# Walking trainer with powered legs

**Who needs it, and why**
- Rehabilitation clinics and hospital therapy departments, which order from our catalogue.
- Two or three therapists now hold a patient up and move the legs by hand. With a wheeled gait trainer whose powered legs are strapped to the patient (a lower-limb exoskeleton), one attendant should be enough.

**Goals**
- Patients up to 100 kg and from 1.55 to 1.80 m tall; leg length and hip width set without tools.
- Walks over the floor at 1 km/h.
- Takes up to 300 N of body weight off the patient, adjustable, and steady within 75 N either way through a stride.
- Therapists can see and reach the patient from the front.
- The patient can sit down and rest in the machine.
- If the drives lose power, nobody drops, and one attendant can seat and free the patient.
- Six hours of sessions on one charge.

**Limits**
- Rolls straight through a doorway 900 mm wide and 2,000 mm high.
- No longer than 1.25 m standing still, and no heavier than 140 kg.
- Each armrest bears 500 N downward, each hand grip a 200 N forward pull, and the push handle 500 N downward. The harness bears 1,000 N.
- Carries our 8-inch control computer (VESA 75).
- Indoor use, wiped with disinfectant; to be tested to IEC 60601-1.

**Making and price**
- 100 a year.
- Middle of the market: cost matters, but after safety.
- We are a machining and sheet-metal workshop. There is tooling money for a few small moulds, and none for large covers.

## Design

## What the patient asks of the machine

Three cases size the structure: a 100 kg patient hanging in the harness, the same patient seated, and a limp leg held out straight. Thigh and shank are each about 24.5 % of body height, so the brief's patients need 380 to 441 mm of each. A stride of 880 mm in 2.8 s gives 1.1 km/h. The pelvis then rises 27 mm twice per stride, and the knee swings at about 100°/s.

## A column behind, nothing in front

An overhead frame would carry the patient most directly. But a 1.80 m patient stands on 18 mm of foot plate lining, plate and sole, and a bar with its straps needs some 250 mm above the head. That exceeds the 2,000 mm doorway. I therefore put two posts behind the patient, on a base whose rails run forward on each side.

The price is leverage, as the hips lie 546 mm ahead of the posts. Patient, legs and carriage together give about 780 N m. Each post is 60 × 40 × 3 steel tube. Through its rivet-nut holes it keeps a section modulus of 5,350 mm³, so 390 N m gives 73 MPa. The front wheels touch the floor at least 217 mm ahead of the patient's weight.

The carriage runs on two 25 mm shafts. On each, an upper and a lower ball bush stand 186 mm apart, so each carries 780 / 0.186 / 2 = 2.1 kN of its 3.8 kN.

## Height, weight relief and the rise of each step

A Tr20 × 4 screw lifts the carriage through 491 mm. The moving parts are estimated at 71 kg, which makes 1,680 N with the patient. At 36 % efficiency the screw needs 1,680 × 0.004 / (2π × 0.36) = 3.0 N m, and the worm gear motor gives 4. The screw's lead angle of 4° is below its friction angle, so it holds without a brake.

The lift could also follow every step, but 27 mm in 0.7 s is 39 mm/s. At this load that takes 180 W from a 150 W motor that runs at 16 mm/s. Springs do it instead. Each leg hangs on its own sprung slide with 30 mm of travel, and the lift stands still.

The harness has a third slide, with two soft springs of 4.35 N/mm together. A knob shifts their upper seat and sets the relief between 80 and 365 N. The 27 mm rise changes it by 27 × 4.35 / 2 = 59 N each way.

## Hips and knees that hold, and let go

All four joints share one drive: a frameless motor of 0.73 N m, a 100:1 strain wave reducer and a spring-applied brake. At about 70 % efficiency it gives 50 N m continuously and 105 at peak, at up to 180°/s. A worm gear would hold without a brake, but it would also lock a bent patient in place after a power failure. This drive can be turned from the leg once its brake is open.

A limp leg held out level asks about 101 N m of the hip at a short setting, and 122 at the longest. That is over the peak, so the controller raises a straight long leg to 55° only: 122 × sin 55° = 100 N m. Both cases come within 5 % of the peak on estimated weights, so the torque must be measured before the angles are fixed. The brake holds 1.3 × 100 = 130 N m.

The reducer's crossed-roller bearing carries the joint. A spoked steel disc between reducer and leg measures torque, and a hardened pin in an arc groove stops the joint about 2° beyond its range. The ankle has no motor; two springs hold a limp foot level.

## One leg for many patients

Thigh and shank telescope from 373 to 461 mm and from 357 to 478 mm, in steps of 11. A star knob's coned point seats in an index hole and takes up the slide's play. A handwheel turns a screw with opposite threads, which moves both legs at once. The thigh covers stand 336 to 404 mm apart. At the widest, the leg slides pass the armrest sockets with 1.5 mm to spare.

## Sitting down, with or without power

A seat folds against the column. Its arm swings up on a locking gas spring, and the seat turns over on the arm's end to lie under the hips, 566 mm high. The patient's weight acts at the hips, 484 mm from the hinge, and the gas spring 87.5 mm from it, so the spring bears 981 × 484 / 87.5 = 5.4 kN. It locks to 10 kN, only 1.8 times as much, and IEC 60601-1 asks at least 2.5 of what bears a patient. A steel latch with that margin must therefore hold the arm level, and leave the spring only to lift it. It has to bear 981 × 0.484 × 2.5 = 1,190 N m. Where it catches, how bracket and column take that moment, and how one hand lets it go are still to be worked out.

Stop buttons on the column and the right armrest cut the drives, and the brakes close. A guarded button then opens the brakes from a small battery of their own while it is held. The other hand cranks the lift screw: about 55 turns down to the seat for the shortest patient, and 85 for the tallest.

## What a hundred a year allows

- **Frame:** steel tube, sawn, drilled in jigs, welded and powder-coated.
- **Carriage and legs:** aluminium, milled or laser-cut; 7075 for the legs' link plates and slides, 5052 for the rolled cuffs, mostly 6061 elsewhere.
- **Round pieces:** turned. The seats for motor and bearing are cut in one chucking, so they run true.
- **Leg covers:** printed in tough resin and painted. Left and right differ, so each mould would make only 100 pieces a year.
- **Moulds:** only for the armrest tray and the foam cushions.
- **Bought:** casters, reducers, motors, brakes, screws, ball bushes, gas spring, batteries, computer and buckles.

## Cables that follow the patient

The battery and main board sit in a box 406 mm wide, low on the column. An 8 mm cable with two 1.5 mm² power cores and eight signal cores rises inside the left post and hangs in a loop to the carriage. One cable then follows each leg to driver boards at hip and shank. Loops behind the thigh and inside the shank's cover take up the length adjustment, and slots open to the covers' seams let cables go in with their plugs on.

## Assembly and service

The welded base comes first, then the posts, lower shelf and lift motor. Rods and screw stand in the shelf, the carriage is lowered over them, and the upper shelf closes the column. Box and seat follow, then the release's battery on the upper shelf, and the top covers over it. Each motor is built on the bench and let into its reducer by hand. The finished legs are bolted to the pelvis arms; armrests, back plate and harness come last. For service, the outer half of each leg cover comes off with two or three screws, once any star knob in its way is out; the thigh's comes off before the knee's.

## Check against the brief

**Patient range:** met for leg length and hip width, which are set by hand; the legs cover 380 to 441 mm. The shoulder straps' reach on the tallest patients is to be tested. With the longest legs a heel swung far back can reach the folded seat, so the controller shortens that stride.

**Speed:** 1.1 km/h by calculation; to be tested with patients.

**Weight relief:** met for the amount, 365 N at most; steadiness isn't shown. The harness alone changes by ±59 N, but each leg's springs, 10.1 N/mm together, change by 27 × 10.1 / 2 = 136 N each way. How much of that reaches the patient must be worked out, and softer leg springs fitted if the total passes 75 N. Friction in the slides is to be tested.

**Front access:** met. Nothing crosses the front, and the armrest cushions leave 537 mm between them.

**Sitting:** not met. The seat folds out under the patient, but it holds only 1.8 times his load, not 2.5.

**Power loss:** the screw and brakes hold. Seating and release by one attendant are to be tested once the seat has its latch. A main pack that is flat or fails outright would leave the legs locked, so the release has a small battery of its own, which the main pack keeps charged and the controller checks. The four brakes draw 4 × 0.15 = 0.6 A, and its 0.3 Ah last half an hour.

**Six hours:** met by calculation; the average is to be tested. Steady walking may take 120 W, at which a 10 Ah pack would last only 4 h. Six hours need 120 × 6 = 720 Wh. The 20 Ah pack holds 48 × 20 = 960 Wh, which leaves a quarter for ageing and reserve.

**Doorway:** met rolling straight, 844 mm wide and 1.58 m high at the top of the lift. Reversing inside the doorway swings the casters out, and then it doesn't fit.

**Length:** met, 1,118 mm with the grips pulled out.

**Mass:** about 123 kg, an estimate to be weighed.

**Armrest:** met for a load spread along the forearm. Even 500 N at the cushion's hand end, 547 mm from the socket, gives only 108 MPa in the 34 × 4 tube, whose 304 steel yields at about 205, but the tray's overhanging end is still to be tested with it.

**Grip:** met. 200 N presses the lever's stud on a 2 mm wall with 17 MPa. At the grip's tip, 157 mm up, it bends the tube with about 50 MPa at a lever hole, again in 304.

**Push handle:** met, at most 72 MPa (500 N × 532 mm / 4 over 928 mm³) in steel that yields at 235.

**Harness:** 1,000 N presses the slide's stop with 10 MPa; straps and seams are to be tested.

**Computer:** met, VESA 75.

**Disinfectant and IEC 60601-1:** to be tested. Webbing soaks up liquid, so the straps are of polyester webbing coated with polyurethane, whose hold in the buckles is to be tested.

**Price:** not costed.

Two more points need proof. The leg slides' springs work at every step, up to about 690 MPa and by some 300 either way. Unpeened wire endures only about 240 either way, so they must be shot-peened or made softer, and then pass an endurance test. The supplier must also confirm the reducer's ratings.

The model below doesn't have the seat latch yet. I won't release the machine without it.

design.py (build123d, millimetres) builds the pieces and their assembly, and ends with product, the parts list, where each made piece names the folder of its shop programs. Its other words: bodies: what moves as one, the first standing still; joins: how the copies of a body hold; joints: a tree, each at 0 in the pose drawn; stops: copies that meet at the end of a range; loops: pins that close a linkage; couples: gears, screws, belts and cables; followers: pushed along until they touch; rolls: how it runs on the floor; springs: their two ends; cables: drawn only; order: each copy with the way it comes from, and how far; show: about six seconds of the product at work; along: threaded on before the wire is fixed; seat: steadied by a rider; carries: the load of its use; yearly: how many are made in a year; spec: the ratings, loads, sizes and flows of such a product; drives: what moves each axis; tools: tool points with their payload. Part 1 of 6:

FILE: design.py
"""Lower-limb gait-training exoskeleton on a wheeled column. X is the patient's left, Y points backward, Z up."""

import math
from bisect import bisect
from collections import namedtuple
from contextlib import contextmanager
from functools import cache
from itertools import accumulate

from build123d import *


# ---------------------------------------------------------------- sizes
# Fits and fasteners
DOWEL_FIT, BONDED_FIT, END_PLAY = 0.03, 0.03, 1   # a dowel's hole is so much under, a bonded bush's seat so much over; a rod is so much short
RIVET_NUTS = {5: (7, 10), 6: (9, 12)}             # by thread: outside, and length as set
CLINCH_HOLE, GROMMET_HOLE, MAGNET_SEAT = {3: 4.2, 4: 5.4}, 18, (6.1, 2.5)
TRUNK_CABLE, SCREEN_CABLE, ANKLE_CABLE = 8, 6.5, 6   # 2 x 1.5 and 8 x 0.25 mm2; 10 x 0.25; 5 x 0.25 in a tough sheath
CABLE_WAY, LEAD_HOLE, LEAD_PAIR = TRUNK_CABLE + 0.5, 22, ((TRUNK_CABLE, 3.7), (SCREEN_CABLE, -4.4))   # a groove's depth; the two white leads, side by side in one hole
# Base
RAIL_W, RAIL_H, RAIL_WALL, TUBE_R = 40, 60, 2.5, 4
RAIL_X, RAIL_Z, RAIL_FRONT, RAIL_REAR = 380, 170, -845, 130
RAIL_TOP, RAIL_UNDER = RAIL_Z + RAIL_H / 2, RAIL_Z - RAIL_H / 2
CROSS_Y, CROSS_W, CROSS_WALL, CROSS_L = -10, 60, 3, 2 * RAIL_X - RAIL_W
CASTER_Y, WHEEL_D, TRAIL, TRACK = (-795, 78), 100, 32, 56
PAD_T, CASTER_PLATE = 8, (56, 100)
CASTER_HOLES = [(x, y) for x in (-19, 19) for y in (-40, 40)]
LEAD_X = 192                                  # where the two white leads enter the cross member
CENTRE_SCREWS = [(-17, -18), (17, -18), (-17, 18), (17, 18)]
# Column
POST_W, POST_D, POST_WALL, POST_X, POST_TOP = 60, 40, 3, 266, 1333
FOOT_T, BOSS_D, BOSS_L = 12, 16, RAIL_H - CROSS_WALL
POST_FOOT = RAIL_TOP + FOOT_T
FOOT_BOLTS = [(x, CROSS_Y + y) for x in (-44, 44) for y in (-15, 15)]
PLATE_T, PLATE_H, LOWER_Z, UPPER_Z = 10, 50, 501, 1308
PLATE_FACE = -POST_D / 2 - PLATE_T
POST_SCREWS = [(x, z) for x in (-15, 15) for z in (-15, 15)]
SHELF_T, SHELF_L = 25, 471
SHELF_LOW, SHELF_HIGH = LOWER_Z + PLATE_H / 2, UPPER_Z - PLATE_H / 2
SHELF_SCREWS, HOUSING_SCREWS, MOTOR_SCREWS = (-164, -100, 100, 164), (-31, 31), (-55, 55)
ROD_D, ROD_X, ROD_SEAT, ROD_LOCK = 25, 208, 18, 9
ROD_L = SHELF_HIGH - SHELF_LOW + 2 * ROD_SEAT - END_PLAY
HOUSING, HOUSING_SEAT, GUARD_SCREWS = (82, 52, 25), 13, (-20, 20)
LIFT_PITCH, LIFT_SPEED, LIFT_RANGE = 4, 16, (-265, 226)   # it sets the height, and takes 14 s to seat the patient; the floats take the rise of each step
COVER_T, COVER_TOP, COVER_SCREWS = 1.5, 1337, (-283, -65, 65, 283)
STOP_AT, OUTLET_AT = (-120, 1320), (256, -2)  # stop button; cable outlet
RELEASE_AT = (120, STOP_AT[1])                # the brakes open only while this button is held; the other hand reaches the crank
RELEASE_BATTERY, RELEASE_BATTERY_X = (90, 34, 24), -182   # it lies on the upper shelf, under the top cover
HANDLE_D, HANDLE_WALL, HANDLE_Z, HANDLE_Y, HANDLE_R, HANDLE_END = 24, 3, 1035, 150, 60, 12
HANDLE_START = POST_WALL - POST_D / 2 + HANDLE_END
SCREEN_Z, SCREEN_Y, SCREEN_TILT, VESA, BRACKET_SCREWS = 1208, 62, 10, 75, [(-13, 26), (13, 26)]
LID_GROMMET = (-45, 40)
CRANK_AT, CRANK_HEX, CRANK_HOLE = (-140, 70), 8, 11   # the hand crank is kept in the box's lid
BOX_RIGHT, BOX_LEFT, BOX_T, BOX_FLOOR, BOX_REAR, BOX_TOP = -230, 176, 2, 341, 100, 524   # the battery takes the longer side; the white leads pass the other
BOX_FACE = PLATE_FACE - BOX_T
BOX_HANGERS = [(x, 513) for x in (-148, 148)]
BOX_SCREWS = [(x, z) for x in (-216, 162) for z in (370, 460)]
LID_SCREWS = [(x, y) for x in (-216, 162) for y in (56, 86)]
BATTERY, BATTERY_AT, STRAP_STUDS = (158, 120, 118), (-123, 34), (-91, 91)
BATTERY_PAD, PAD_ROOM = 6, 4                                                # its foam is squeezed by a third
MAIN_AT, BOX_GLAND = (96, 36), (55, 455)
LIFT_DRIVER = Pos(4, 48) * Rot(0, 0, -90)                                   # its motor socket faces the box's front, 50 away
SWITCH_AT, CHARGE_AT = (10, 390), (50, 400)
# The seat's arm swings up on a locking gas spring. Its carrier turns over on the arm's end while that still hangs low, 35 behind a standing patient's calves;
# after 50 of lowering his knees have gone forward, and the seat comes up under him. His feet stay on the floor, and it needs no power
SEAT_OPENS, SEAT_WAITS = 24, 80               # the arm's angles for these two; it goes level as he sits down
SEAT_AXIS, SEAT_ARM, SEAT_CHANNEL, SEAT_WEB, SEAT_FORK, SEAT_EAR = (-62, 526), 44, 29.4, (-6, -12), 30, 32
ELBOW, SEAT_INDEX, SEAT_MIDDLE = (-8, -286), (-16, 24), 155   # the elbow from the hinge; plunger and seat from the elbow
STRUT_TOP, STRUT_FOOT, STRUT_D, STRUT_HEAD = (9, -90), (-44, 228), 28, 18
STRUT = Vector(0, *SEAT_AXIS) + Vector(0, *STRUT_TOP) - Vector(0, *STRUT_FOOT)
SEAT_SIZE, PAN_AT, PAN_T, PAN_R, CUSHION_T = (200, 190), 17, 12, 6, 37
SEAT_SCREWS, PAN_SCREWS = [(x, z) for x in (-42, 42) for z in (-39, -12)], (-60, 0, 60)
# Carriage
BEAM_Z, BEAM_FACE, BEAM_T, END_X, END_T, END_GROOVE = 935, -55, 15, 315, 25, 5
BEAM_BACK = BEAM_FACE + BEAM_T
SWITCH_Z, SWITCH_SCREWS = (BEAM_Z + LIFT_RANGE[0] + 4, BEAM_Z + LIFT_RANGE[1] - 25), (-14, 14)   # they stop the carriage a finger's room from each shelf
END_FRONT, END_REAR, END_H, END_SCREWS = -166, -35, 154, (-51, -17, 17, 51)
BLOCK_Z, BLOCK_L = 66, 112                    # guide blocks above and below the beam's middle
BLOCK_SCREWS = [(x, z) for x in (-18, 18) for z in (-44, 44)]
NUT_H, NUT_SCREWS = 50, [(x, z) for x in (-16, 16) for z in (-15, 15)]
LIFT_NUT_SCREWS = [(x, y) for x in (-14.5, 14.5) for y in (-14.5, 14.5)]
WIDTH_Y, GUIDE_Z, GUIDE_SEAT, GUIDE_SCREWS = -118, 45, 10, (-7, 7)
GUIDE_L = 2 * (END_X + GUIDE_SEAT) - END_PLAY
WIDTH_PITCH, WIDTH_RANGE, WIDTH_NUT_SCREWS = 4, (-4, 30), (-18.5, 18.5)
FLOAT_X, SADDLE, SADDLE_PLATE = 227, (74, 44, 150), (116, 12, 248)
SADDLE_SCREWS = [(x, z) for x in (-25, 25) for z in (-68, 68)]
BAR, BAR_SCREWS, BAR_SEAT = (108, 36, 24), (-44, 0, 44), 16
FLOAT_Y, FLOAT_ROD, FLOAT_RODS, FLOAT_BLOCK, FLOAT_RANGE = -170, 16, (-26, 26), (96, 38, 142), (-12, 18)
FLOAT_BUSH, BUSH_SUNK = (26, 36), 0.5         # outside and length; stops and springs bear on the block, clear of them
BAR_Z = SADDLE_PLATE[2] / 2 - BAR[2]          # the bars' inner faces, from the beam's middle
FLOAT_ROD_L = 2 * (BAR_Z + BAR_SEAT)
# Two springs give 10.1 N/mm: 190 N as drawn, for the leg's own 152 N and a share of the patient's, and 315 N at the lower stop
SPRING_ROOM, SPRING_SEAT, SPRING_CAP, FLOAT_SPRING = 40, 1.5, 7, (2.6, 29, 5, 56)   # wire, outside, coils, free length
FLOAT_FACE, FLOAT_UNDER = FLOAT_Y - 22, BEAM_Z - BAR_Z + SPRING_ROOM
ARM_Z, ARM_T, FLANGE = 938, 28, (68, 12, 64)
FLANGE_SCREWS, ROOT_SCREWS = [(x, z) for x in (-24, 24) for z in (-22, 0, 22)], (-19, 19)
HANGER_Z, HANGER_SCREWS = 942, [(a, b) for a in (-11, 11) for b in (-14, 14)]
# Armrests and harness
TUBE_X, TUBE_Z, TUBE_D, TUBE_WALL, TUBE_END = END_X + END_T / 2, 975, 34, 4, -712
SOCKET_L, SOCKET_R, SOCKET_RIM, SOCKET_FLOOR, SOCKET_BOLT, SOCKET_PIN, SOCKET_SLIT = 52, 21, 44, 10, 32, 14, (4, 24)
TUBE_SEAT = TUBE_D / 2 + 0.1
TUBE_L = END_FRONT - SOCKET_FLOOR - TUBE_END
GRIP_D, GRIP_WALL, GRIP_START, GRIP_CORNER, GRIP_ANGLE, GRIP_R, GRIP_L = 25.4, 2, -620, -838, 71, 65, 166
COLLAR_L, CLAMP_Y, CLAMP, CLAMP_TOP, CLAMP_SCREWS = 18, -617, (46, 145, 50), 28, (-54, 54)
STOP_BOX, STOP_GLAND = (70, 38, 34), 16
GRIP_HOLES, GRIP_HOLE, LEVER_STUD = [TUBE_END + COLLAR_L / 2 + step for step in (0, 20, 40)], 6.2, 35   # the grip pulls out in steps
REST_FRONT, REST_RISE, REST_TILT, TRAY_WALL = -148, 4, 8, 3
TRAY_LIP, TRAY_R = 1.5, 9                     # the land round the tray's rim, and the outside radius at its floor
REST_ROWS = [(0, 28, 8), (15, 43, 14), (45, 52, 30), (85, 57, 50), (130, 59, 52), (180, 59, 45), (230, 58, 38), (265, 53, 33), (288, 40, 24), (300, 24, 11)]
BACK_Y, BACK_T, BACK_W, BACK_LOW, BACK_HIGH = -405, 8, 316, 905, 1295
BACK_FACE = BACK_Y - BACK_T
BACK_ARM_X, BACK_ARM_Z, BACK_ARM_T, BACK_ARM_SCREWS = 48, 1030, 15, (-23, 0, 23)
# The harness hangs on two soft springs, 4.35 N/mm together. A knob winds their upper seat, the yoke, down: at mid-stroke they take 80 to 365 N off the patient,
# and the lift trims that by 50 N each way. The 27 that he rises and falls in a step change it by 60 N each way
TRUNK_W, TRUNK_H, TRUNK_ROOM, TRUNK_RANGE, TRUNK_SPRING = 116, 110, 202, (-50, 0), (2.8, 28, 18, 188)
FINGER_ROOM, TRUNK_STOP, TRUNK_STOP_D = 25, 1018, 12   # the bars never close on the block: its dowel stops in a slot of the back plate, between block and pad
TRUNK_Y, TRUNK_UNDER = BACK_Y + BAR[1] / 2, 957
TRUNK_TOP = TRUNK_UNDER + TRUNK_H + TRUNK_ROOM
TRUNK_BARS, TRUNK_SCREWS = (TRUNK_UNDER - FINGER_ROOM - BAR[2] / 2, TRUNK_TOP + BAR[2] / 2), BAR_SCREWS[::2]
TRUNK_ROD_L, SLEEVE = FINGER_ROOM + TRUNK_H + TRUNK_ROOM + 2 * BAR_SEAT, (20, 1.5, 50)
RELIEF_RANGE, RELIEF_PITCH, RELIEF_TICK, RELIEF_COLLAR, RELIEF_BUSH = (-22, 44), 2, 11, 4, 14   # a tick is 5 kg
YOKE, YOKE_NUT = (84, 32, 10), (18, 14, 2)                                         # the nut's body, its length, and its flange
YOKE_Z = TRUNK_TOP - RELIEF_COLLAR - YOKE_NUT[2] + RELIEF_RANGE[0]
RELIEF_TICKS = [[(YOKE[0] / 2 + x, BACK_T, YOKE_Z - setting - BACK_LOW) for x in (0, 14)] for setting in range(RELIEF_RANGE[0], RELIEF_RANGE[1] + 1, RELIEF_TICK)]
TRAVEL_Z, TRAVEL_SCREWS = 1003, (-38, 38)
TRAVEL_MAGNET = (TRUNK_W / 2 + 5, BACK_T, TRAVEL_Z - TRUNK_RANGE[0] / 2 - BACK_LOW)
JUNCTION_Y, JUNCTION_SCREWS = -140, (-46, 46)
BELT_Z, BELT_HALF, BELT_FRONT, BELT_R, BELT_T, BELT_SCREWS = 965, 156, -634, 70, 3, (-14, 14)
BELT_BUCKLE, CHEST_BUCKLE, CHEST_TAIL = -32, 60, (-43, 22)
GROIN_X, GROIN_TILT, GROIN_W, GROIN_PAD = 58, 15, 30, 8
STAY_AT, STRAP_PLATE, STRAP_SCREWS = (136, 1175), (30, 46, 3), (-13, 13)
SHOULDER_X, SHOULDER_T, SHOULDER_PAD, SHOULDER_SCREWS, CHEST = 104, 3, 8, (1100, 1250), (-611, 1190)
WEB_T, WEB_GAP, WEB_PLAY = 2.5, 4, 1          # webbing, the gap between the chest strap's ends, and that under a tail
BUCKLE_BAR, BUCKLE_FOLD, FOLD_R = 16, 8, 3    # a strap turns round a bar, so far from its buckle's middle and so high
# Legs
HIP_Y, HIP_Z, THIGH, SHANK = -546, 849, 395, 357
HIP_RANGE, KNEE_RANGE, ANKLE_RANGE = (-21, 108), (-2, 112), (-25, 15)
THIGH_RANGE, SHANK_RANGE, LENGTH_STEP = (-22, 66), (0, 121), 11   # for patients of 1.52 to 1.86 m
DOG, KNOB_OPEN = (5.5, 6), 1800                      # the point of the knob's stud, and the turn that draws it out of the slide
DRILL_POINT = 0.3                                    # the length of a 118 degree cone, for each mm of its diameter
POSE = {"left": (1, 3, 2), "right": (37, 41, -12)}   # hip and knee flexion, toe up
LINK_FACE, LINK_T, LINK_R, LINK_W = 187, 8, 49, 72   # the link plates
NECK_AT, NECK_T, NECK_R, NECK_W = 64, 12, 48, 48     # hanger and shank link, from the link plates' face
HIP_SHUTTER_R, KNEE_SHUTTER_R, SHUTTER_START = 53.5, 50, 36
LINK_GROOVE, CLEAT_AT, CLEAT_SCREWS = 12, 102, (-10, 10)   # the trunk cable lies beside the drive's three leads on the shank link, under a cleat
SLIDE_W, SLIDE_T, SLIDE_PLAY = 40, 16, 0.15
THIGH_GUIDE, SHANK_GUIDE, GUIDE, KNOB_AT, KNOB_STUD = 160, 230, (100, 72, 24), (-4, 11), 43
GUIDE_BOLTS = [(x, y) for x in (-38, 38) for y in (-28, 28)]
SLIDE_BOLTS = [(x, y) for x in (100, 134) for y in (-11, 11)]
SPACER_BOLTS, SPACER_FEET, SPACER_SPAN = [(x, y) for x in (91, 113) for y in (-15, 15)], [(x, y) for x in (94, 116) for y in (-28, 28)], (67, 124)
THIGH_SLIDE_TOP, ANKLE_SLIDE_TOP = 73, 76            # from hip and knee; the ankle slide runs up into a tunnel in the shank's spacer
LINER_SCREWS = {link: [(x, s * y) for x, y in rows for s in (1, -1)] for link, rows in (("thigh", [(72, 24), (160, 24)]), ("knee", [(-56, 22)]), ("shank", [(160, 22), (282, 14)]))}
THIGH_CUFF, KNEE_CUFF, KNEE_CUFF_TILT, CALF_CUFF, CUFF_SCREWS = 150, 78, 28, 130, (-15, 15)
# A cuff is two half rounds with a flat between them. Drawn in, they take girths of 540, 415 and 385; the ladder strap's tail lets each out.
# Inside radius, centres of front and rear half, height, pad, saddle, tail, the angle of the shell's rear end, its wall and its corners
Cuff = namedtuple("Cuff", "r centres height pad stand tail rear wall corner")
CUFFS = {"Thigh": Cuff(77, (8, -40), 72, 6, 9, 130, -60, 4, 20), "Knee": Cuff(62, (15, -15), 48, 6, 17, 90, -60, 6, 12), "Calf": Cuff(64, (9, -7), 100, 8, 14, 118, -36, 4, 20)}
CUFF_WEB, WEB_SCREWS, LADDER_W, LADDER_T, RATCHET_BASE = 38, (-9.5, 9.5), 22, 3, 4
CUFF_SEATS, KNEE_SCREW_R = {"Thigh": (24, 54), "Knee": (30, 42), "Calf": (24, 54)}, 17   # a saddle across and along the limb; the knee's four screws
T_NUT_HOLE, T_NUT_FLANGE, ROLLED_HOLE = 6.6, 15, {4: 6.6, 6: 7}   # rolling narrows a hole, the more the thicker the wall
TAIL_FROM, TAIL_RISE = 26, 21                 # behind the ratchet, the thigh strap's tail lies so many degrees up, over the star knob
# Degrees from a cuff's saddle toward the front: a shell wraps less than half the limb, which is laid in from the side
SHELL_FRONT, PAD_ARC, LADDER_ARC, LADDER_SCREW, WEB_LAP = 101, (-268, 88), (128, 155), 145, 12
WEB_END = {kind: 360 + cuff.rear + WEB_LAP for kind, cuff in CUFFS.items()}
WING, WING_T, HORN, HORN_D = -62, 10, 31, 8          # the ankle's springs
TAPPET_L, TAPPET_HEAD, TAPPET_BORE, GUIDE_PIN = 40, 3, (6.2, 38), (6, 42)   # each presses a greased steel tappet, which slides on a pin so thick and proud, against a dowel of the stirrup
ANKLE_STOP, ANKLE_STOP_D, ANKLE_GROOVE = 46, 12, 8   # a dowel in the slide, so far above the pivot, runs in a groove of the stirrup: 130 N m press it with 2.8 kN
TOE_SPRING, HEEL_SPRING = (1.4, 14, 12, 70), (2.4, 16, 12, 66)   # the stiffer heel spring holds a limp foot level, with 3 N m
ANKLE_BOSS, ANKLE_T, ANKLE_BORE, PIN_D, PIN_SEAT, PIN_THREAD = -32, 25, 30, 25, 2, (10, 15)   # the ankle's pivot bears the patient's weight
SENSOR_SCREWS = [(-24, -7), (-24, 7)]
SOLE_AT, SOLE_MIDDLE, SOLE_W, HEEL, HEEL_R, TOE, FOOT_PLATE_T, SOLE_T, INSOLE_T = 80, 114, 112, -72, 30, 200, 8, 8, 2
STIRRUP_IN, STIRRUP_T, STIRRUP_FOOT, STIRRUP_ROW, STIRRUP_SCREWS = 176, 10, (18, 28), 6, (-16, 0, 16)
ARCHES = {"Toe": (SOLE_W / 2, 1, 56), "Instep": (SOLE_W / 2, -1, 90)}   # the face that a foot strap is fastened to, its side of that face, and its height
ARCH_R, INSTEP_TILT, INSTEP_PAD = 33, 42, 6
HEEL_SCREW, TOE_STRAP, INSTEP_AT, CUP_T, CUP_H, SKIRT = -34, 110, (46, -22), 3, 62, 7.5
CUP_SKIRT = 5.5                                      # 6.5 above the tread: the rubber lands first up to 65 degrees
# Joint drive, from the link plate's face outward
DRIVE_R, RATIO, BOLT_R, DISC_BOLT_R, HUB_BOLT_R, STOP_R, BRAKE_BOLT_R, ENCODER_BOLT_R = 46.5, 100, 41, 42, 16, 42, 24.5, 15
STOP_PIN, STOP_BEYOND, LEAD_R = 6, 1.5, 32.25   # the stop grooves reach so many degrees beyond the ranges
# Strain wave unit of size 20, with the full-length cup: body 72, flange 93, 38 long. Its nose lies in the dish of the torque disc
REDUCER_R, REDUCER_FLANGE, REDUCER_L, OUTPUT_R, STOP_FACE, DISC_R, DISC_SEAT, DISC_BACK = 36, 28, 38, 22.5, 7.5, 48, 70, -4
SPOKE_R, SPOKE_SLOT, GAUGE_AT, GAUGE_WAY, GAUGE_HOLE = 27.5, 6.6, (30, 210), (52, 45), 6.2   # the spokes that carry gauges; radius and angle at which their lead leaves the link plate
STOP_PROFILE = [(REDUCER_R + 0.05, STOP_FACE), (DISC_R, STOP_FACE), (DISC_R, REDUCER_FLANGE), (REDUCER_R + 0.05, REDUCER_FLANGE)]
DISC_PROFILE = [(0, DISC_BACK), (DISC_SEAT / 2 - 0.02, DISC_BACK), (DISC_SEAT / 2 - 0.02, 0), (DISC_R, 0), (DISC_R, 7), (36.5, 7), (36.5, 6), (32.5, 2), (OUTPUT_R + 0.02, 2), (OUTPUT_R + 0.02, 0), (0, 0)]
SHIELD_PROFILE = [(11.5, 36.2), (32.98, 36.2), (32.98, REDUCER_L), (DRIVE_R, REDUCER_L), (DRIVE_R, 42), (34.48, 42), (34.48, 44), (13.01, 44), (13.01, 39), (11.5, 39)]
CASE_PROFILE = [(34.5, 42), (DRIVE_R, 42), (DRIVE_R, NECK_AT), (29.98, NECK_AT), (29.98, 68), (11.5, 68), (11.5, 66.2), (13.01, 66.2), (13.01, 61), (34.5, 61)]
SHAFT_END = 83.5                  # the shaft is not magnetic, and carries the encoder's magnet clear of the brake
SHAFT_PROFILE = [(0, 25), (6.015, 25), (6.015, 35), (8.505, 35), (8.505, 44), (9.9, 44), (9.9, 45.5), (18.98, 45.5), (18.98, 59.5), (9.9, 59.5), (9.9, 61), (8.505, 61),
                 (8.505, 66.5), (4.99, 66.5), (4.99, SHAFT_END), (0, SHAFT_END)]
SHAFT_FLATS = (5, 25, 35), (4, 66.5, SHAFT_END)
SHAFT_NOSE, SHAFT_THREAD = SHAFT_PROFILE[0][1], (5, 10)   # an end screw holds the wave generator on its shoulder against the reducer's thrust
# Other turned pieces
SOCKET_PROFILE = [(0, 0), (SOCKET_R, 0), (SOCKET_R, SOCKET_RIM), (23, SOCKET_RIM), (23, SOCKET_L), (TUBE_SEAT, SOCKET_L), (TUBE_SEAT, SOCKET_FLOOR), (0, SOCKET_FLOOR)]
COLLAR_PROFILE = [(TUBE_SEAT, 0), (23, 0), (23, COLLAR_L), (TUBE_SEAT, COLLAR_L)]
SPRING_GUIDE_PROFILE, SPRING_CAP_PROFILE = ([(8.15, 0), (15, 0), (15, SPRING_SEAT), (10.8, SPRING_SEAT), (10.8, h), (8.15, h)] for h in (SPRING_ROOM + FLOAT_RANGE[0] - SPRING_CAP, SPRING_CAP))
ANKLE_PIN_PROFILE = [(0, -1 - PIN_SEAT), (PIN_D / 2 - 0.02, -1 - PIN_SEAT), (PIN_D / 2 - 0.02, ANKLE_T + 0.1), (16, ANKLE_T + 0.1), (16, ANKLE_T + 3.5), (0, ANKLE_T + 3.5)]
TAPPET_PROFILE = [(0, 0), (8, 0), (8, TAPPET_HEAD), (5, TAPPET_HEAD), (5, TAPPET_L), (0, TAPPET_L)]
# Boards
BOARD_T, SPACER_L, DRIVER, MAIN = 1.6, 12, 56, (108, 104)
DRIVER_HOLES = [(x, y) for x in (-24, 24) for y in (-24, 24)]
CAN_PLUGS, TORQUE_PLUG, SENSOR_PLUG = [(-14.3, -23.5), (-3.2, -23.5)], (-14, 24.2), (7.2, 24.2)
MAIN_HOLES = [(x, y) for x in (-49, 49) for y in (-47, 47)]
MAIN_PLUGS = {"battery": (-42, -22), "charger": (-48, 14), "release switch": (-49, 31), "main switch": (-40, 46), "lift": (33.5, 17), "legs": (45, 24), "leg CAN": (-6, 46), "lift CAN": (5, 46),
              "panel computer": (28, 46), "column stop": (20, 37), "armrest stop": (38, 37)}
RING_R, RING_TIP, RING_W, LIGHT_HOLES, LIGHT_PLUG, LIGHT_DEPTH = 31, 38, 8, [(-8, 0), (12, 0)], (2, 0), 7
# Threads: pitch, clearance hole, counterbore
PITCH = {3: 0.5, 4: 0.7, 5: 0.8, 6: 1, 8: 1.25, 10: 1.5, 12: 1.75}
CLEAR = {3: 3.4, 4: 4.5, 5: 5.5, 6: 6.6, 8: 9, 10: 11, 12: 13}
SINK = {3: 6.5, 4: 8, 5: 10, 6: 11, 8: 14, 10: 18}
LEAD_IN = 0.5
EDGE_BREAK = 0.3   # on the cut edges of steel sheet and tube that a hand meets

X, Y, Z = Vector(1, 0, 0), Vector(0, 1, 0), Vector(0, 0, 1)
UP, DOWN = (Align.CENTER, Align.CENTER, Align.MIN), (Align.CENTER, Align.CENTER, Align.MAX)
ACROSS = Plane((0, 0, 0), X, -Y)     # sketches of x and z
ALONG = Plane((0, 0, 0), Y, X)       # sketches of y and z


# ---------------------------------------------------------------- features
def at(point, way=Z):
    return Location(Plane(point, z_dir=way))


def polar(r, angle, *z):
    return (r * math.cos(math.radians(angle)), r * math.sin(math.radians(angle)), *z)


def circle_of(r, count, start, z):
    return [polar(r, start + 360 * k / count, z) for k in range(count)]


def block(xs, ys, zs, mode=Mode.ADD):
    with Locations((sum(xs) / 2, sum(ys) / 2, sum(zs) / 2)):
        Box(abs(xs[1] - xs[0]), abs(ys[1] - ys[0]), abs(zs[1] - zs[0]), mode=mode)


def boss(points, way, d, height):
    with Locations(*[at(p, way) for p in points]):
        Cylinder(d / 2, height, align=UP)


def drill(points, way, d, depth, lead=0):
    """Holes in the face that looks along way; one of a screw's own size is tapped."""
    with Locations(*[at(p, way) for p in points]):
        Cylinder(d / 2, depth, align=DOWN, mode=Mode.SUBTRACT)
        if lead:
            Cone(d / 2, d / 2 + lead, lead, align=DOWN, mode=Mode.SUBTRACT)


def tap(points, way, size, depth):
    drill(points, way, size, depth)
    drill(points, way, round(size - PITCH[size], 1), depth + 2 * PITCH[size])


def counterbore(points, way, size, through, depth):
    drill(points, way, CLEAR[size], through)
    drill(points, way, SINK[size], depth)


def countersink(points, way, size, through):
    drill(points, way, CLEAR[size], through, round(2.24 * size - CLEAR[size], 2) / 2)


def outline(corners, r=0):
    """A face through (x, y) or (x, y, radius) corners."""
    with BuildSketch(mode=Mode.PRIVATE) as face:
        Polygon(*[c[:2] for c in corners], align=None)
        for c in corners:
            if radius := c[2] if len(c) > 2 else r:
                fillet(face.vertices().sort_by_distance((*c[:2], 0))[0], radius)
    flat = face.sketch_local.face()
    return flat if flat.normal_at().Z > 0 else -flat


def oblong(xs, ys, r=0):
    return outline([(xs[0], ys[0]), (xs[1], ys[0]), (xs[1], ys[1]), (xs[0], ys[1])], r)


def lobe(r, reach, half, end_r):
    """A round eye that tapers to a square end."""
    turn = math.degrees(math.atan2(half, reach) + math.acos(r / math.hypot(reach, half)))
    with BuildSketch(mode=Mode.PRIVATE) as face:
        with BuildLine():
            Polyline(polar(r, -turn), (reach, -half), (reach, half), polar(r, turn))
            ThreePointArc(polar(r, turn), (-r, 0), polar(r, -turn))
        make_face()
        fillet(face.vertices().group_by(Axis.X)[-1], end_r)
    return face.sketch_local.face()


def slab(face, plane, start, end, mode=Mode.ADD):
    extrude(plane.offset(start) * face, end - start, dir=plane.z_dir, mode=mode)


def band(path, t, r):
    """The edge of a sheet or strap, t thick, whose middle follows the path; its bends have the inside radius r, or the corner's own."""
    points = [Vector(*p[:2]) for p in path]
    ways = [(b - a).normalized() for a, b in zip(points, points[1:])]
    sides = []
    for side in (1, -1):
        row = []
        for p, corner, a, b in zip(points, path, ways[:1] + ways, ways + ways[-1:]):
            q, turn = p + Z.cross(a + b) * (side * t / 2 / (1 + a.dot(b))), a.cross(b).Z
            row.append((q.X, q.Y, (corner[2] if len(corner) > 2 else r) + t * (turn * side < 0) if abs(turn) > 1e-6 else 0))
        sides.append(row)
    return outline(sides[0] + sides[1][::-1])


def inset(path, by, t):
    """The path of a lining, t thick, on the inside of a strap that bends to the left."""
    points = [Vector(*p[:2]) for p in path]
    ways = [(b - a).normalized() for a, b in zip(points, points[1:])]
    moved = [p + Z.cross(a + b) * (by / (1 + a.dot(b))) for p, a, b in zip(points, ways[:1] + ways, ways + ways[-1:])]
    return [(q.X, q.Y, *[r - t for r in corner[2:]]) for q, corner in zip(moved, path)]


def sector(r0, r1, start, end):
    with BuildSketch(mode=Mode.PRIVATE) as face:
        with BuildLine():
            for r, angle in ((r0, start), (r1, end)):
                ThreePointArc(polar(r, start), polar(r, (start + end) / 2), polar(r, end))
                Line(polar(r0, angle), polar(r1, angle))
        make_face()
    return face.sketch_local.face()


def broken(profile, edge=0.3):
    """A turned profile (r, z) with a lead-in on every outside corner."""
    out = []
    for a, p, b in zip(profile[-1:] + profile[:-1], profile, profile[1:] + profile[:1]):
        u, w = (Vector(*p) - Vector(*a)).normalized(), (Vector(*b) - Vector(*p)).normalized()
        out += [(p[0] - edge * u.X, p[1] - edge * u.Y), (p[0] + edge * w.X, p[1] + edge * w.Y)] if p[0] and u.cross(w).Z > 0.5 else [p]
    return out


def turned(profile, mode=Mode.ADD):
    revolve(ACROSS * outline(profile), Axis.Z, mode=mode)


def rod_profile(d, length):
    return broken([(0, 0), (d / 2, 0), (d / 2, length), (0, length)], LEAD_IN)


def tube_section(w, h, wall):
    return oblong((-w / 2, w / 2), (-h / 2, h / 2), TUBE_R) - oblong((wall - w / 2, w / 2 - wall), (wall - h / 2, h / 2 - wall), TUBE_R - wall)


def break_cut_edges(sheet, t, edge):
    """Chamfers the outline and the windows of a sheet, on both sides; with no edge, it is as the laser leaves it."""
    cut = [e for f in sheet.faces() if 2 * f.area < t * f.outer_wire().length for e in f.edges()]
    skin = [e for f in sheet.faces() if 2 * f.area >= t * f.outer_wire().length for w in f.wires() if w.edges().filter_by(GeomType.LINE) for e in w.edges()]
    if edge:
        chamfer([e for e in skin if e in cut], edge)


def mirrored(shape, plane=Plane.XZ):
    with BuildPart() as p:
        add(shape.mirror(plane))
    return p.part


# ---------------------------------------------------------------- base
def make_base_rail():
    with BuildPart() as p:
        slab(tube_section(RAIL_W, RAIL_H, RAIL_WALL), ACROSS, 0, RAIL_REAR - RAIL_FRONT)
    return p.part


def make_cross_member():
    with BuildPart() as p:
        slab(tube_section(CROSS_W, RAIL_H, CROSS_WALL), ALONG, -CROSS_L / 2, CROSS_L / 2)
        chamfer(p.faces().filter_by(Axis.X).edges(), EDGE_BREAK)
        top = RAIL_H / 2
        drill([(s * POST_X + x, y - CROSS_Y, top) for s in (1, -1) for x, y in FOOT_BOLTS], Z, CLEAR[8], CROSS_WALL)
        drill([(s * POST_X + x, y - CROSS_Y, -top) for s in (1, -1) for x, y in FOOT_BOLTS], -Z, BOSS_D + 0.5, CROSS_WALL, LEAD_IN)  # countersunk for the weld
        drill([(POST_X, -CROSS_Y, top), (0, 0, top)], Z, GROMMET_HOLE, CROSS_WALL)  # cable ways
        drill([(LEAD_X, 0, top)], Z, LEAD_HOLE, CROSS_WALL)
        drill([(x, y, top) for x, y in CENTRE_SCREWS], Z, RIVET_NUTS[5][0], CROSS_WALL)
    return p.part


def make_stud_boss():  # welded into the cross member under a post
    with BuildPart() as p:
        Cylinder(BOSS_D / 2, BOSS_L, align=UP)
        tap([(0, 0, BOSS_L)], Z, 8, 15)
    return p.part


def make_centre_plate():
    y, z = STRUT_FOOT[0] - CROSS_Y, STRUT_FOOT[1] - RAIL_TOP
    with BuildPart() as p:
        slab(oblong((-26, 26), (y - 12, 27), 4), Plane.XY, 0, FOOT_T)
        for s in (1, -1):  # lugs for the seat's gas spring
            slab(oblong((s * (STRUT_HEAD / 2 + 0.2), s * 17), (y - 10, y + 10), 2), Plane.XY, FOOT_T, z + 10)
        drill([(17, y, z)], X, 10 - DOWEL_FIT, 34)
        drill([(*hole, FOOT_T) for hole in CENTRE_SCREWS], Z, CLEAR[5], FOOT_T)
    return p.part


def make_caster_pad():
    w, l = CASTER_PLATE
    with BuildPart() as p:
        slab(oblong((-w / 2, w / 2), (-l / 2, l / 2), 6), Plane.XY, 0, PAD_T)
        drill([(x, y, PAD_T) for x, y in CASTER_HOLES], Z, 6, PAD_T)
    return p.part


def make_rail_cap():
    w, h = RAIL_W / 2, RAIL_H / 2
    with BuildPart() as p:
        slab(outline([(0, -h, 0), (0, h, 0), (-32, h, 27), (-32, -h, 5)]), ALONG, -w, w)
        fillet([e for e in p.edges() if abs(abs(e.center().X) - w) < 0.01 and e.center().Y < -0.01], TUBE_R)
        plug = RAIL_WALL + 0.4
        slab(oblong((plug - w, w - plug), (plug - h, h - plug), 2), ACROSS, -20, 0)
        chamfer(p.faces().sort_by(Axis.Y)[-1].edges(), 1)
        slab(oblong((5.5 - w, w - 5.5), (5.5 - h, h - 9), 3), ACROSS, -20, 14, Mode.SUBTRACT)
    return p.part


def make_left_corner_cover():
    """Hides the weld between rail and cross member, and closes the rail."""
    def plan(by):
        w, c, rear = RAIL_W / 2 + by, CROSS_W / 2 + by, RAIL_REAR - CROSS_Y + by
        return [(w, -160), (w, rear), (-w, rear), (-w, c + 52), (-w - 14, c + 38), (-w - 14, c + 12), (-w - 26, c), (-112, c),
                (-112, -c), (-w - 50, -c), (-w - 14, -c - 36), (-w - 14, -c - 56), (-w, -c - 70), (-w, -160)]
    top, under = RAIL_H / 2, -RAIL_H / 2 - 3
    with BuildPart() as p:
        slab(outline(plan(3)), Plane.XY, under, top + 3)
        chamfer([e for e in p.faces().sort_by(Axis.Z)[-1].edges() if e.center().Y > -159 and e.center().X > -111], 1.8)
        slab(outline(plan(0.4)), Plane.XY, under, top, Mode.SUBTRACT)
        block((-113, POST_X - RAIL_X + 59), (-31, 39), (top - 1, top + 4), Mode.SUBTRACT)
        block((-30, 30), (CASTER_Y[1] - CROSS_Y - 54, 150), (under, under + 7), Mode.SUBTRACT)
    return p.part


def make_right_corner_cover():
    return mirrored(make_left_corner_cover(), Plane.YZ)


# ---------------------------------------------------------------- column
def post(side):
    front, rear = -POST_D / 2, POST_D / 2
    with BuildPart() as p:
        slab(tube_section(POST_W, POST_D, POST_WALL), Plane.XY, 0, POST_TOP - POST_FOOT)
        drill([(x, front, level + z - POST_FOOT) for level in (LOWER_Z, UPPER_Z) for x, z in POST_SCREWS], -Y, RIVET_NUTS[6][0], POST_WALL)
        drill([(0, front, level - POST_FOOT) for level in (LOWER_Z, UPPER_Z)], -Y, 6.1, POST_WALL)  # dowels
        drill([(0, rear, HANDLE_Z - POST_FOOT)], Y, HANDLE_D + 0.5, POST_WALL)
        countersink([(0, front, HANDLE_Z - POST_FOOT)], -Y, 5, POST_WALL)  # painted over
        if side > 0:  # screen bracket and cable ways
            drill([(x, rear, SCREEN_Z + z - POST_FOOT) for x, z in BRACKET_SCREWS], Y, RIVET_NUTS[6][0], POST_WALL)
            drill([(0, rear, SCREEN_Z - POST_FOOT)], Y, GROMMET_HOLE, POST_WALL)
            drill([(-POST_W / 2, 0, STOP_AT[1] - POST_FOOT)], -X, GROMMET_HOLE, POST_WALL)
    return p.part


def make_left_post():
    return post(1)


def make_right_post():
    return post(-1)


def make_post_foot():
    with BuildPart() as p:
        slab(oblong((-58, 58), (-40, 28), 6), Plane.XY, 0, FOOT_T)
        drill([(x, y, FOOT_T) for x, y in FOOT_BOLTS], Z, CLEAR[8], FOOT_T)
        drill([(0, 0, FOOT_T)], Z, GROMMET_HOLE, FOOT_T, 1)  # cable way
    return p.part


def cross_plate(way):
    """way: 1 where the shelf lies behind the upper half, -1 behind the lower."""
    reach, h = POST_X + POST_W / 2, PLATE_H / 2
    with BuildPart() as p:
        slab(oblong((-reach, reach), (-h, h), 4), ACROSS, -PLATE_T, 0)
        countersink([(s * POST_X + x, 0, z) for s in (1, -1) for x, z in POST_SCREWS], -Y, 6, PLATE_T)
        drill([(s * POST_X, 0, 0) for s in (1, -1)], -Y, 6 - DOWEL_FIT, PLATE_T)
        countersink([(x, 0, way * (h - SHELF_T / 2)) for x in SHELF_SCREWS], -Y, 6, PLATE_T)
        drill([(s * ROD_X, 0, way * (h - ROD_LOCK)) for s in (1, -1)], -Y, CLEAR[6], PLATE_T)
        if way > 0:
            drill([(x, 0, z - LOWER_Z) for x, z in BOX_HANGERS], -Y, 4, PLATE_T)
            drill([(x, 0, SEAT_AXIS[1] + z - LOWER_Z) for x, z in SEAT_SCREWS], -Y, 8, PLATE_T)
        else:
            drill([(x, 0, 0) for x in COVER_SCREWS], -Y, 4, PLATE_T)
    return p.part


def make_lower_cross_plate():
    return cross_plate(1)


def make_upper_cross_plate():
    return cross_plate(-1)


def make_shelf():
    with BuildPart() as p:
        Box(SHELF_L, POST_D, SHELF_T, align=DOWN)
        drill([(s * ROD_X, 0, 0) for s in (1, -1)], Z, ROD_D + 0.03, ROD_SEAT, LEAD_IN)
        drill([(0, 0, 0)], Z, 20, SHELF_T)
        drill([(x, 0, 0) for x in HOUSING_SCREWS], Z, 6, SHELF_T)
        counterbore([(x, 0, 0) for x in MOTOR_SCREWS], Z, 6, SHELF_T, 7)
        tap([(x, -POST_D / 2, -SHELF_T / 2) for x in SHELF_SCREWS], -Y, 6, 17)
        drill([(s * ROD_X, -POST_D / 2, -ROD_LOCK) for s in (1, -1)], -Y, 6, POST_D / 2)
    return p.part


def make_screw_housing():
    w, d, h = HOUSING
    with BuildPart() as p:
        slab(oblong((-w / 2, w / 2), (-d / 2, d / 2), 4), Plane.XY, 0, h)
        drill([(0, 0, h)], Z, 35.02, HOUSING_SEAT, LEAD_IN)  # 6202
        drill([(0, 0, h)], Z, 29, h)
        counterbore([(x, 0, h) for x in HOUSING_SCREWS], Z, 6, h, 7)
        for s in (1, -1):
            tap([(x, s * d / 2, h / 2) for x in GUARD_SCREWS], s * Y, 4, 9)
    return p.part


def make_lift_rod():
    with BuildPart() as p:
        Cylinder(ROD_D / 2, ROD_L, align=UP)
        chamfer(p.edges().filter_by(GeomType.CIRCLE), LEAD_IN)
    return p.part


def make_screw_guard(edge=EDGE_BREAK):
    """The white channel round the lift screw; its web runs on past both screw housings."""
    back, span = HOUSING[1] / 2, SHELF_HIGH - SHELF_LOW
    with BuildPart() as p:
        slab(band([(-30, -14), (-30, back + 1), (30, back + 1), (30, -14)], BOX_T, BOX_T), Plane.XY, HOUSING[2] + 1, span - HOUSING[2] - 1)
        block((-26, 26), (back, back + BOX_T), (2, span - 2))
        drill([(x, back + BOX_T, z) for x in GUARD_SCREWS for z in (HOUSING[2] / 2, span - HOUSING[2] / 2)], Y, CLEAR[4], BOX_T)
        drill([(-31, 0, z - SHELF_LOW) for z in SWITCH_Z], -X, 9, BOX_T)
        drill([(-31, 0, level + z - SHELF_LOW) for level in SWITCH_Z for z in SWITCH_SCREWS], -X, CLINCH_HOLE[3], BOX_T)
        break_cut_edges(p.part, BOX_T, edge)
    return p.part


def make_top_cover(edge=EDGE_BREAK):
    front, rear, t, reach = PLATE_FACE - COVER_T / 2, POST_D / 2 + COVER_T / 2, COVER_T, POST_X + POST_W / 2
    with BuildPart() as p:
        slab(band([(front, -53), (front, -t / 2), (rear, -t / 2), (rear, -52)], t, t), ALONG, -reach, reach)
        drill([(x, PLATE_FACE - t, UPPER_Z - COVER_TOP) for x in COVER_SCREWS], -Y, CLEAR[4], t)
        drill([(*OUTLET_AT, 0)], Z, GROMMET_HOLE, t)
        drill([(0, 0, 0)], Z, CRANK_HOLE, t)
        drill([(x, rear + t / 2, z - COVER_TOP) for x, z in (STOP_AT, RELEASE_AT)], Y, 16.2, t)
        break_cut_edges(p.part, COVER_T, edge)
    return p.part


def make_left_column_cap():
    with BuildPart() as p:
        slab(oblong((PLATE_FACE - COVER_T, POST_D / 2 + COVER_T), (-53, 0), 4), ALONG, 0, 2.5)
        fillet(p.faces().sort_by(Axis.X)[-1].edges(), 2)
    return p.part


def make_right_column_cap():
    return mirrored(make_left_column_cap(), Plane.YZ)


def make_top_hood():
    front = PLATE_FACE - COVER_T
    with BuildPart() as p:
        slab(band([(front - 1.25, -68), (front - 1.25, 1.25), (POST_D / 2, 1.25)], 2.5, 3), ALONG, -39, 39)
        drill([(0, 0, 2.5)], Z, CRANK_HOLE, 2.5)
    return p.part


def handle_path(start):
    with BuildLine(mode=Mode.PRIVATE) as path:
        FilletPolyline((POST_X, start), (POST_X, HANDLE_Y), (-POST_X, HANDLE_Y), (-POST_X, start), radius=HANDLE_R)
    return path.wire()


def bent_tube(path, outside, inside):
    with BuildSketch(Plane(path @ 0, z_dir=path % 0), mode=Mode.PRIVATE) as ring:
        Circle(outside / 2)
        Circle(inside / 2, mode=Mode.SUBTRACT)
    sweep(ring.sketch, path)


def make_push_handle():
    with BuildPart() as p:
        bent_tube(handle_path(HANDLE_START), HANDLE_D, HANDLE_D - 2 * HANDLE_WALL)
    return p.part


def make_handle_end():
    with BuildPart() as p:
        Cylinder(HANDLE_D / 2, HANDLE_END, align=UP)
        drill([(0, 0, 0)], -Z, 5, HANDLE_END)
    return p.part


SCREEN = Pos(0, SCREEN_Y - POST_D / 2, 0) * Rot(SCREEN_TILT, 0, 0)   # the panel computer's back, from the post's


def make_screen_bracket():
    on_screen = lambda spots, y=0: [(SCREEN * Pos(x, y, z)).position for x, z in spots]
    top, low = on_screen([(0, 55), (0, -46)], -1.5)
    with BuildPart() as p:
        slab(band([(1.5, 14), (1.5, top.Z), (top.Y, top.Z), (low.Y, low.Z)], 3, 3), ALONG, -46, 46)
        for s in (1, -1):
            block((s * 25, s * 47), (-1, top.Y - 7), (0, 60), Mode.SUBTRACT)
        drill([(x, 3, z) for x, z in BRACKET_SCREWS], Y, CLEAR[6], 3)
        drill(on_screen(BRACKET_SCREWS + [(0, 0)]), Plane(SCREEN).y_dir, 14, 3)
        drill(on_screen([(x * VESA / 2, z * VESA / 2) for x in (1, -1) for z in (1, -1)]), Plane(SCREEN).y_dir, CLEAR[4], 3)  # VESA 75
    return p.part


def make_box_front(edge=EDGE_BREAK):
    with BuildPart() as p:
        slab(oblong((BOX_RIGHT, BOX_LEFT), (0, BOX_TOP - BOX_FLOOR), 2), ACROSS, -BOX_T, 0)
        drill([(x, 0, z - BOX_FLOOR) for x, z in BOX_HANGERS + BOX_SCREWS], -Y, CLEAR[4], BOX_T)
        drill([(x, 0, SEAT_AXIS[1] + z - BOX_FLOOR) for x, z in SEAT_SCREWS], -Y, CLEAR[8], BOX_T)
        break_cut_edges(p.part, BOX_T, edge)
    return p.part

def make_box_tray(edge=EDGE_BREAK):
    t, right, left, top, front, rear = BOX_T, BOX_RIGHT + BOX_T / 2, BOX_LEFT - BOX_T / 2, BOX_TOP - BOX_FLOOR - BOX_T / 2, PLATE_FACE + BOX_T / 2, BOX_REAR - BOX_T / 2
    with BuildPart() as p:
        slab(band([(right + 22, top), (right, top), (right, t / 2), (left, t / 2), (left, top), (left - 22, top)], t, t), ACROSS, 3.5 - rear, -front - 3.5)
        slab(band([(rear - 9, t / 2), (rear, t / 2), (rear, top)], t, t), ALONG, right + 5, left - 5)
        block((right - 5, left + 5), (-40, -19), (LOWER_Z - PLATE_H / 2 - 2 - BOX_FLOOR, 200), Mode.SUBTRACT)
        block((right - 5, left + 5), (-40, 22), (SHELF_LOW - SHELF_T - 2 - BOX_FLOOR, 200), Mode.SUBTRACT)
        for side, inward in ((left, -22), (right, 22)):
            slab(band([(side, front + 8), (side, front), (side + inward, front)], t, t), Plane.XY, 14, 130)
        drill([(x, PLATE_FACE, z - BOX_FLOOR) for x, z in BOX_SCREWS], -Y, CLINCH_HOLE[4], t)
        drill([(x, y, top + t / 2) for x, y in LID_SCREWS], Z, CLINCH_HOLE[4], t)
        # what the box holds, its sockets and its vents
        drill([(BATTERY_AT[0] + x, BATTERY_AT[1], t) for x in STRAP_STUDS], Z, 4, t)
        drill([(BATTERY_AT[0] + STRAP_STUDS[0], BATTERY_AT[1], top + t / 2)], Z, 11, t)  # for the socket wrench
        drill([(place * Pos(x, y, t)).position for place, holes in ((Pos(*MAIN_AT), MAIN_HOLES), (LIFT_DRIVER, DRIVER_HOLES)) for x, y in holes], Z, CLINCH_HOLE[3], t)
        drill([(BOX_LEFT, BOX_GLAND[0], BOX_GLAND[1] - BOX_FLOOR)], X, LEAD_HOLE, t)
        drill([(CHARGE_AT[0], BOX_REAR, CHARGE_AT[1] - BOX_FLOOR)], Y, 16.2, t)
        with Locations((SWITCH_AT[0], rear, SWITCH_AT[1] - BOX_FLOOR)):
            Box(19.2, t, 12.9, mode=Mode.SUBTRACT)
        for k in range(9):
            slab(Pos(30 + 14 * k, 115) * oblong((-2, 2), (-25, 25), 1.5), ACROSS, -BOX_REAR, t - BOX_REAR, Mode.SUBTRACT)
        break_cut_edges(p.part, t, edge)
    return p.part


def make_box_lid(edge=EDGE_BREAK):
    with BuildPart() as p:
        slab(oblong((BOX_RIGHT, BOX_LEFT), (POST_D / 2 + 1, BOX_REAR), 2), Plane.XY, 0, BOX_T)
        drill([(x, y, BOX_T) for x, y in LID_SCREWS], Z, CLEAR[4], BOX_T)
        drill([(*LID_GROMMET, BOX_T), (*CRANK_AT, BOX_T)], Z, GROMMET_HOLE, BOX_T)  # limit switch leads and hand crank
        break_cut_edges(p.part, BOX_T, edge)
    return p.part


def make_battery_strap():
    w, h, t = BATTERY[0] / 2 + 1, BATTERY[2] + PAD_ROOM, COVER_T
    with BuildPart() as p:
        slab(band([(-w - 19, t / 2), (-w, t / 2), (-w, h + t / 2), (w, h + t / 2), (w, t / 2), (w + 19, t / 2)], t, t), ACROSS, -15, 15)
        drill([(x, 0, t) for x in STRAP_STUDS], Z, CLEAR[4], t)
    return p.part


def make_battery_pad():
    with BuildPart() as p:
        Box(BATTERY[0] - 10, 30, BATTERY_PAD, align=UP)
    return p.part


def make_seat_bracket():
    back = BOX_FACE - SEAT_AXIS[0]
    with BuildPart() as p:
        slab(oblong((-53, 53), (-48, 22), 4), ACROSS, -back, -12)
        for s in (1, -1):
            slab(oblong((s * (SEAT_ARM / 2 + 0.2), s * SEAT_EAR), (-14, 14), 2), ACROSS, -12, 13)
        counterbore([(x, 12, z) for x, z in SEAT_SCREWS], -Y, 8, back - 12, 9.5)
        drill([(SEAT_EAR, 0, 0)], X, 10 - DOWEL_FIT, 2 * SEAT_EAR)  # hinge pin
    return p.part


def make_seat_arm():
    """A channel, in which the gas spring lies; its web bears the carrier's tail."""
    (y, z), half = ELBOW, SEAT_ARM / 2
    with BuildPart() as p:
        slab(outline([(12, 12, 11.9), (-12, 12, 2), (-12, z + 54, 12), (y - 27, z + 36, 8), (y - 27, z + 14, 8), (y - 8, z - 12, 8), (4, z - 12, 8), (26, -190, 20), (26, -72, 8), (12, -54, 12)]), ALONG, -half, half)
        block((-SEAT_CHANNEL / 2, SEAT_CHANNEL / 2), (SEAT_WEB[0], 30), (z - 20, 20), Mode.SUBTRACT)
        slab(oblong((-SEAT_CHANNEL / 2, SEAT_CHANNEL / 2), (z - 30, z + SEAT_FORK), 6.5), ACROSS, 0, 40, Mode.SUBTRACT)
        block((-SEAT_CHANNEL / 2, SEAT_CHANNEL / 2), (-40, SEAT_WEB[1]), (z, 0), Mode.SUBTRACT)
        drill([(half, 0, 0)], X, 10.1, SEAT_ARM)
        drill([(half, *STRUT_TOP), (half, *ELBOW)], X, 10 - DOWEL_FIT, SEAT_ARM)
        drill([(-half, y + SEAT_INDEX[0], z + SEAT_INDEX[1])], -X, 12, half)  # index plunger
    return p.part


def make_seat_carrier():
    """Folded, from the elbow: it lies on the arm's web, and its tail hangs down."""
    half, end = SEAT_CHANNEL / 2 - 0.2, SEAT_MIDDLE + PAN_SCREWS[-1] + 12
    with BuildPart() as p:
        slab(outline([(-2, -60, 2), (-2, -13, 4.5), (12, -13, 9), (12, 13, 9), (-4, 13, 4.5), (-4, 48, 3), (-PAN_AT, 54, 4.5), (-PAN_AT, end, 2), (-32, end, 3), (-41, 50, 30), (-30, -10, 20), (-14, -60, 3)]),
             ALONG, -half, half)
        drill([(half, 0, 0)], X, 10.1, 2 * half)
        drill([(half, *SEAT_INDEX)], X, 8.1, 2 * half)
        tap([(0, -PAN_AT, SEAT_MIDDLE + z) for z in PAN_SCREWS], Y, 6, 9.5)
    return p.part


def make_seat_pan():
    w, h = SEAT_SIZE[0] / 2, SEAT_SIZE[1] / 2
    with BuildPart() as p:
        slab(oblong((-w, w), (-h, h), 80), Plane.XY, 0, PAN_T)
        fillet(p.faces().sort_by(Axis.Z)[0].edges(), PAN_R)
        countersink([(0, y, PAN_T) for y in PAN_SCREWS], Z, 6, PAN_T)
    return p.part


def make_seat_cushion():
    """One half; folded, the arm lies between the two."""
    near, far, h = SEAT_ARM / 2 + 2, SEAT_SIZE[0] / 2 - 2, SEAT_SIZE[1] / 2 - 13
    with BuildPart() as p:
        extrude(outline([(near, -h, 14), (far, -h, 59), (far, h, 59), (near, h, 14)]), CUSHION_T, taper=2)
        fillet(p.faces().sort_by(Axis.Z)[-1].edges(), 11)
    return p.part


# ---------------------------------------------------------------- carriage
def make_carriage_beam():
    reach, ear, top = END_X + END_GROOVE, BLOCK_Z + BLOCK_L / 2, BACK_ARM_Z + 35 - BEAM_Z
    half = [(reach, -65, 0), (reach, 65, 0), (ROD_X + 26, 65), (ROD_X + 26, ear), (ROD_X - 26, ear), (ROD_X - 26, 75), (BACK_ARM_X + 50, top)]
    under = [(ROD_X - 26, -65), (ROD_X - 26, -ear), (ROD_X + 26, -ear), (ROD_X + 26, -65)]
    with BuildPart() as p:
        slab(outline(under + half + [(-x, *rest) for x, *rest in (under + half)[::-1]], 5), ACROSS, -BEAM_T, 0)
        drill([(s * ROD_X + x, 0, k * BLOCK_Z + z) for s in (1, -1) for k in (1, -1) for x, z in BLOCK_SCREWS], -Y, CLEAR[6], BEAM_T)
        drill([(x, 0, z) for x, z in NUT_SCREWS], -Y, CLEAR[6], BEAM_T)
        drill([(s * BACK_ARM_X, 0, BACK_ARM_Z - BEAM_Z + z) for s in (1, -1) for z in BACK_ARM_SCREWS], -Y, CLEAR[8], BEAM_T)
        for s in (1, -1):
            tap([(s * reach, BEAM_T / 2, z) for z in END_SCREWS], s * X, 6, 19)
    return p.part


def make_guide_block():
    with BuildPart() as p:
        block((-26, 26), (BEAM_BACK, 26), (-BLOCK_L / 2, BLOCK_L / 2))
        drill([(0, 0, BLOCK_L / 2)], Z, 40 + BONDED_FIT, BLOCK_L, LEAD_IN)  # linear ball bearing 25 x 40 x 58
        drill([(0, 0, -BLOCK_L / 2)], -Z, 40 + BONDED_FIT, 1, LEAD_IN)
        tap([(x, BEAM_BACK, z) for x, z in BLOCK_SCREWS], -Y, 6, 17)
    return p.part


def make_nut_block():
    with BuildPart() as p:
        block((-26, 26), (BEAM_BACK, 23), (-NUT_H / 2, NUT_H / 2))
        drill([(0, 0, -NUT_H / 2)], -Z, 32.1, NUT_H, LEAD_IN)
        tap([(x, y, -NUT_H / 2) for x, y in LIFT_NUT_SCREWS], -Z, 5, 12)
        tap([(x, BEAM_BACK, z) for x, z in NUT_SCREWS], -Y, 6, 17)
        drill([(-26, 0, 0)], -X, *MAGNET_SEAT)
    return p.part


def make_end_plate():
    """The same at both ends, turned over."""
    front, rear, beam = END_FRONT - WIDTH_Y, END_REAR - WIDTH_Y, BEAM_FACE + BEAM_T / 2 - WIDTH_Y
    with BuildPart() as p:
        slab(oblong((front, rear), (-END_H / 2, END_H / 2), 5), ALONG, 0, END_T)
        block((0, END_GROOVE), (beam - BEAM_T / 2 - 0.1, beam + BEAM_T / 2 + 0.1), (-END_H, END_H), Mode.SUBTRACT)
        drill([(0, 0, s * GUIDE_Z) for s in (1, -1)], -X, ROD_D + 0.03, GUIDE_SEAT, LEAD_IN)
        drill([(0, 0, 0)], -X, 28.02, 8, LEAD_IN)  # 6001
        drill([(0, 0, 0)], -X, 22, END_T)
        counterbore([(END_T, 0, s * GUIDE_Z + z) for s in (1, -1) for z in GUIDE_SCREWS], X, 5, END_T - GUIDE_SEAT, 5.5)
        counterbore([(END_T, beam, z) for z in END_SCREWS], X, 6, END_T - END_GROOVE, 6.5)
        tap([(END_T / 2, front, s * (TUBE_Z - BEAM_Z)) for s in (1, -1)], -Y, 12, 28)
        drill([(END_T / 2, front, s * (TUBE_Z - BEAM_Z + SOCKET_PIN)) for s in (1, -1)], -Y, 5 - DOWEL_FIT, 9)
        tap([(END_T / 2, front, 0)], -Y, 8, 12)
    return p.part


def make_width_guide():
    with BuildPart() as p:
        Cylinder(ROD_D / 2, GUIDE_L, align=UP)
        chamfer(p.edges().filter_by(GeomType.CIRCLE), LEAD_IN)
        tap([(x, 0, GUIDE_L) for x in GUIDE_SCREWS], Z, 5, 12)
    return p.part


def make_saddle():
    w, d, h = SADDLE
    with BuildPart() as p:
        Box(w, d, h)
        drill([(-w / 2, 0, s * GUIDE_Z) for s in (1, -1)], -X, 30, w, LEAD_IN)
        drill([(w / 2, 0, s * GUIDE_Z) for s in (1, -1)], X, 30, 1, LEAD_IN)
        drill([(-w / 2, 0, 0)], -X, 26.1, w, LEAD_IN)
        tap([(-w / 2, 0, z) for z in WIDTH_NUT_SCREWS], -X, 5, 14)
        tap([(x, -d / 2, z) for x, z in SADDLE_SCREWS], -Y, 6, 17)
    return p.part


def make_saddle_plate():
    w, t, h = SADDLE_PLATE
    with BuildPart() as p:
        slab(oblong((-w / 2, w / 2), (-h / 2, h / 2), 8), ACROSS, -t, 0)
        countersink([(x, 0, z) for x, z in SADDLE_SCREWS], -Y, 6, t)
        drill([(x, 0, s * (BAR_Z + BAR[2] / 2)) for x in BAR_SCREWS for s in (1, -1)], -Y, 6, t)
    return p.part


def make_float_bar():
    w, d, h = BAR
    with BuildPart() as p:
        slab(oblong((-w / 2, w / 2), (-h, 0), 7), ACROSS, -d / 2, d / 2)
        drill([(x, 0, 0) for x in FLOAT_RODS], Z, FLOAT_ROD + 0.02, BAR_SEAT, LEAD_IN)
        counterbore([(x, -d / 2, -h / 2) for x in BAR_SCREWS], -Y, 6, d, 7)
        drill([(x, -d / 2, -h / 2 + 1) for x in FLOAT_RODS], -Y, 4, d / 2)
    return p.part


def make_float_rod():
    with BuildPart() as p:
        Cylinder(FLOAT_ROD / 2, FLOAT_ROD_L, align=UP)
        chamfer(p.edges().filter_by(GeomType.CIRCLE), LEAD_IN)
    return p.part


def bush_bores(height):
    """For linear ball bearings 16 x 26 x 36, one at each end of a bore."""
    for z, way in ((0, -Z), (height, Z)):
        drill([(x, 0, z) for x in FLOAT_RODS], way, FLOAT_BUSH[0] + BONDED_FIT, FLOAT_BUSH[1] + BUSH_SUNK, LEAD_IN)
    drill([(x, 0, 0) for x in FLOAT_RODS], -Z, FLOAT_ROD + 2, height)
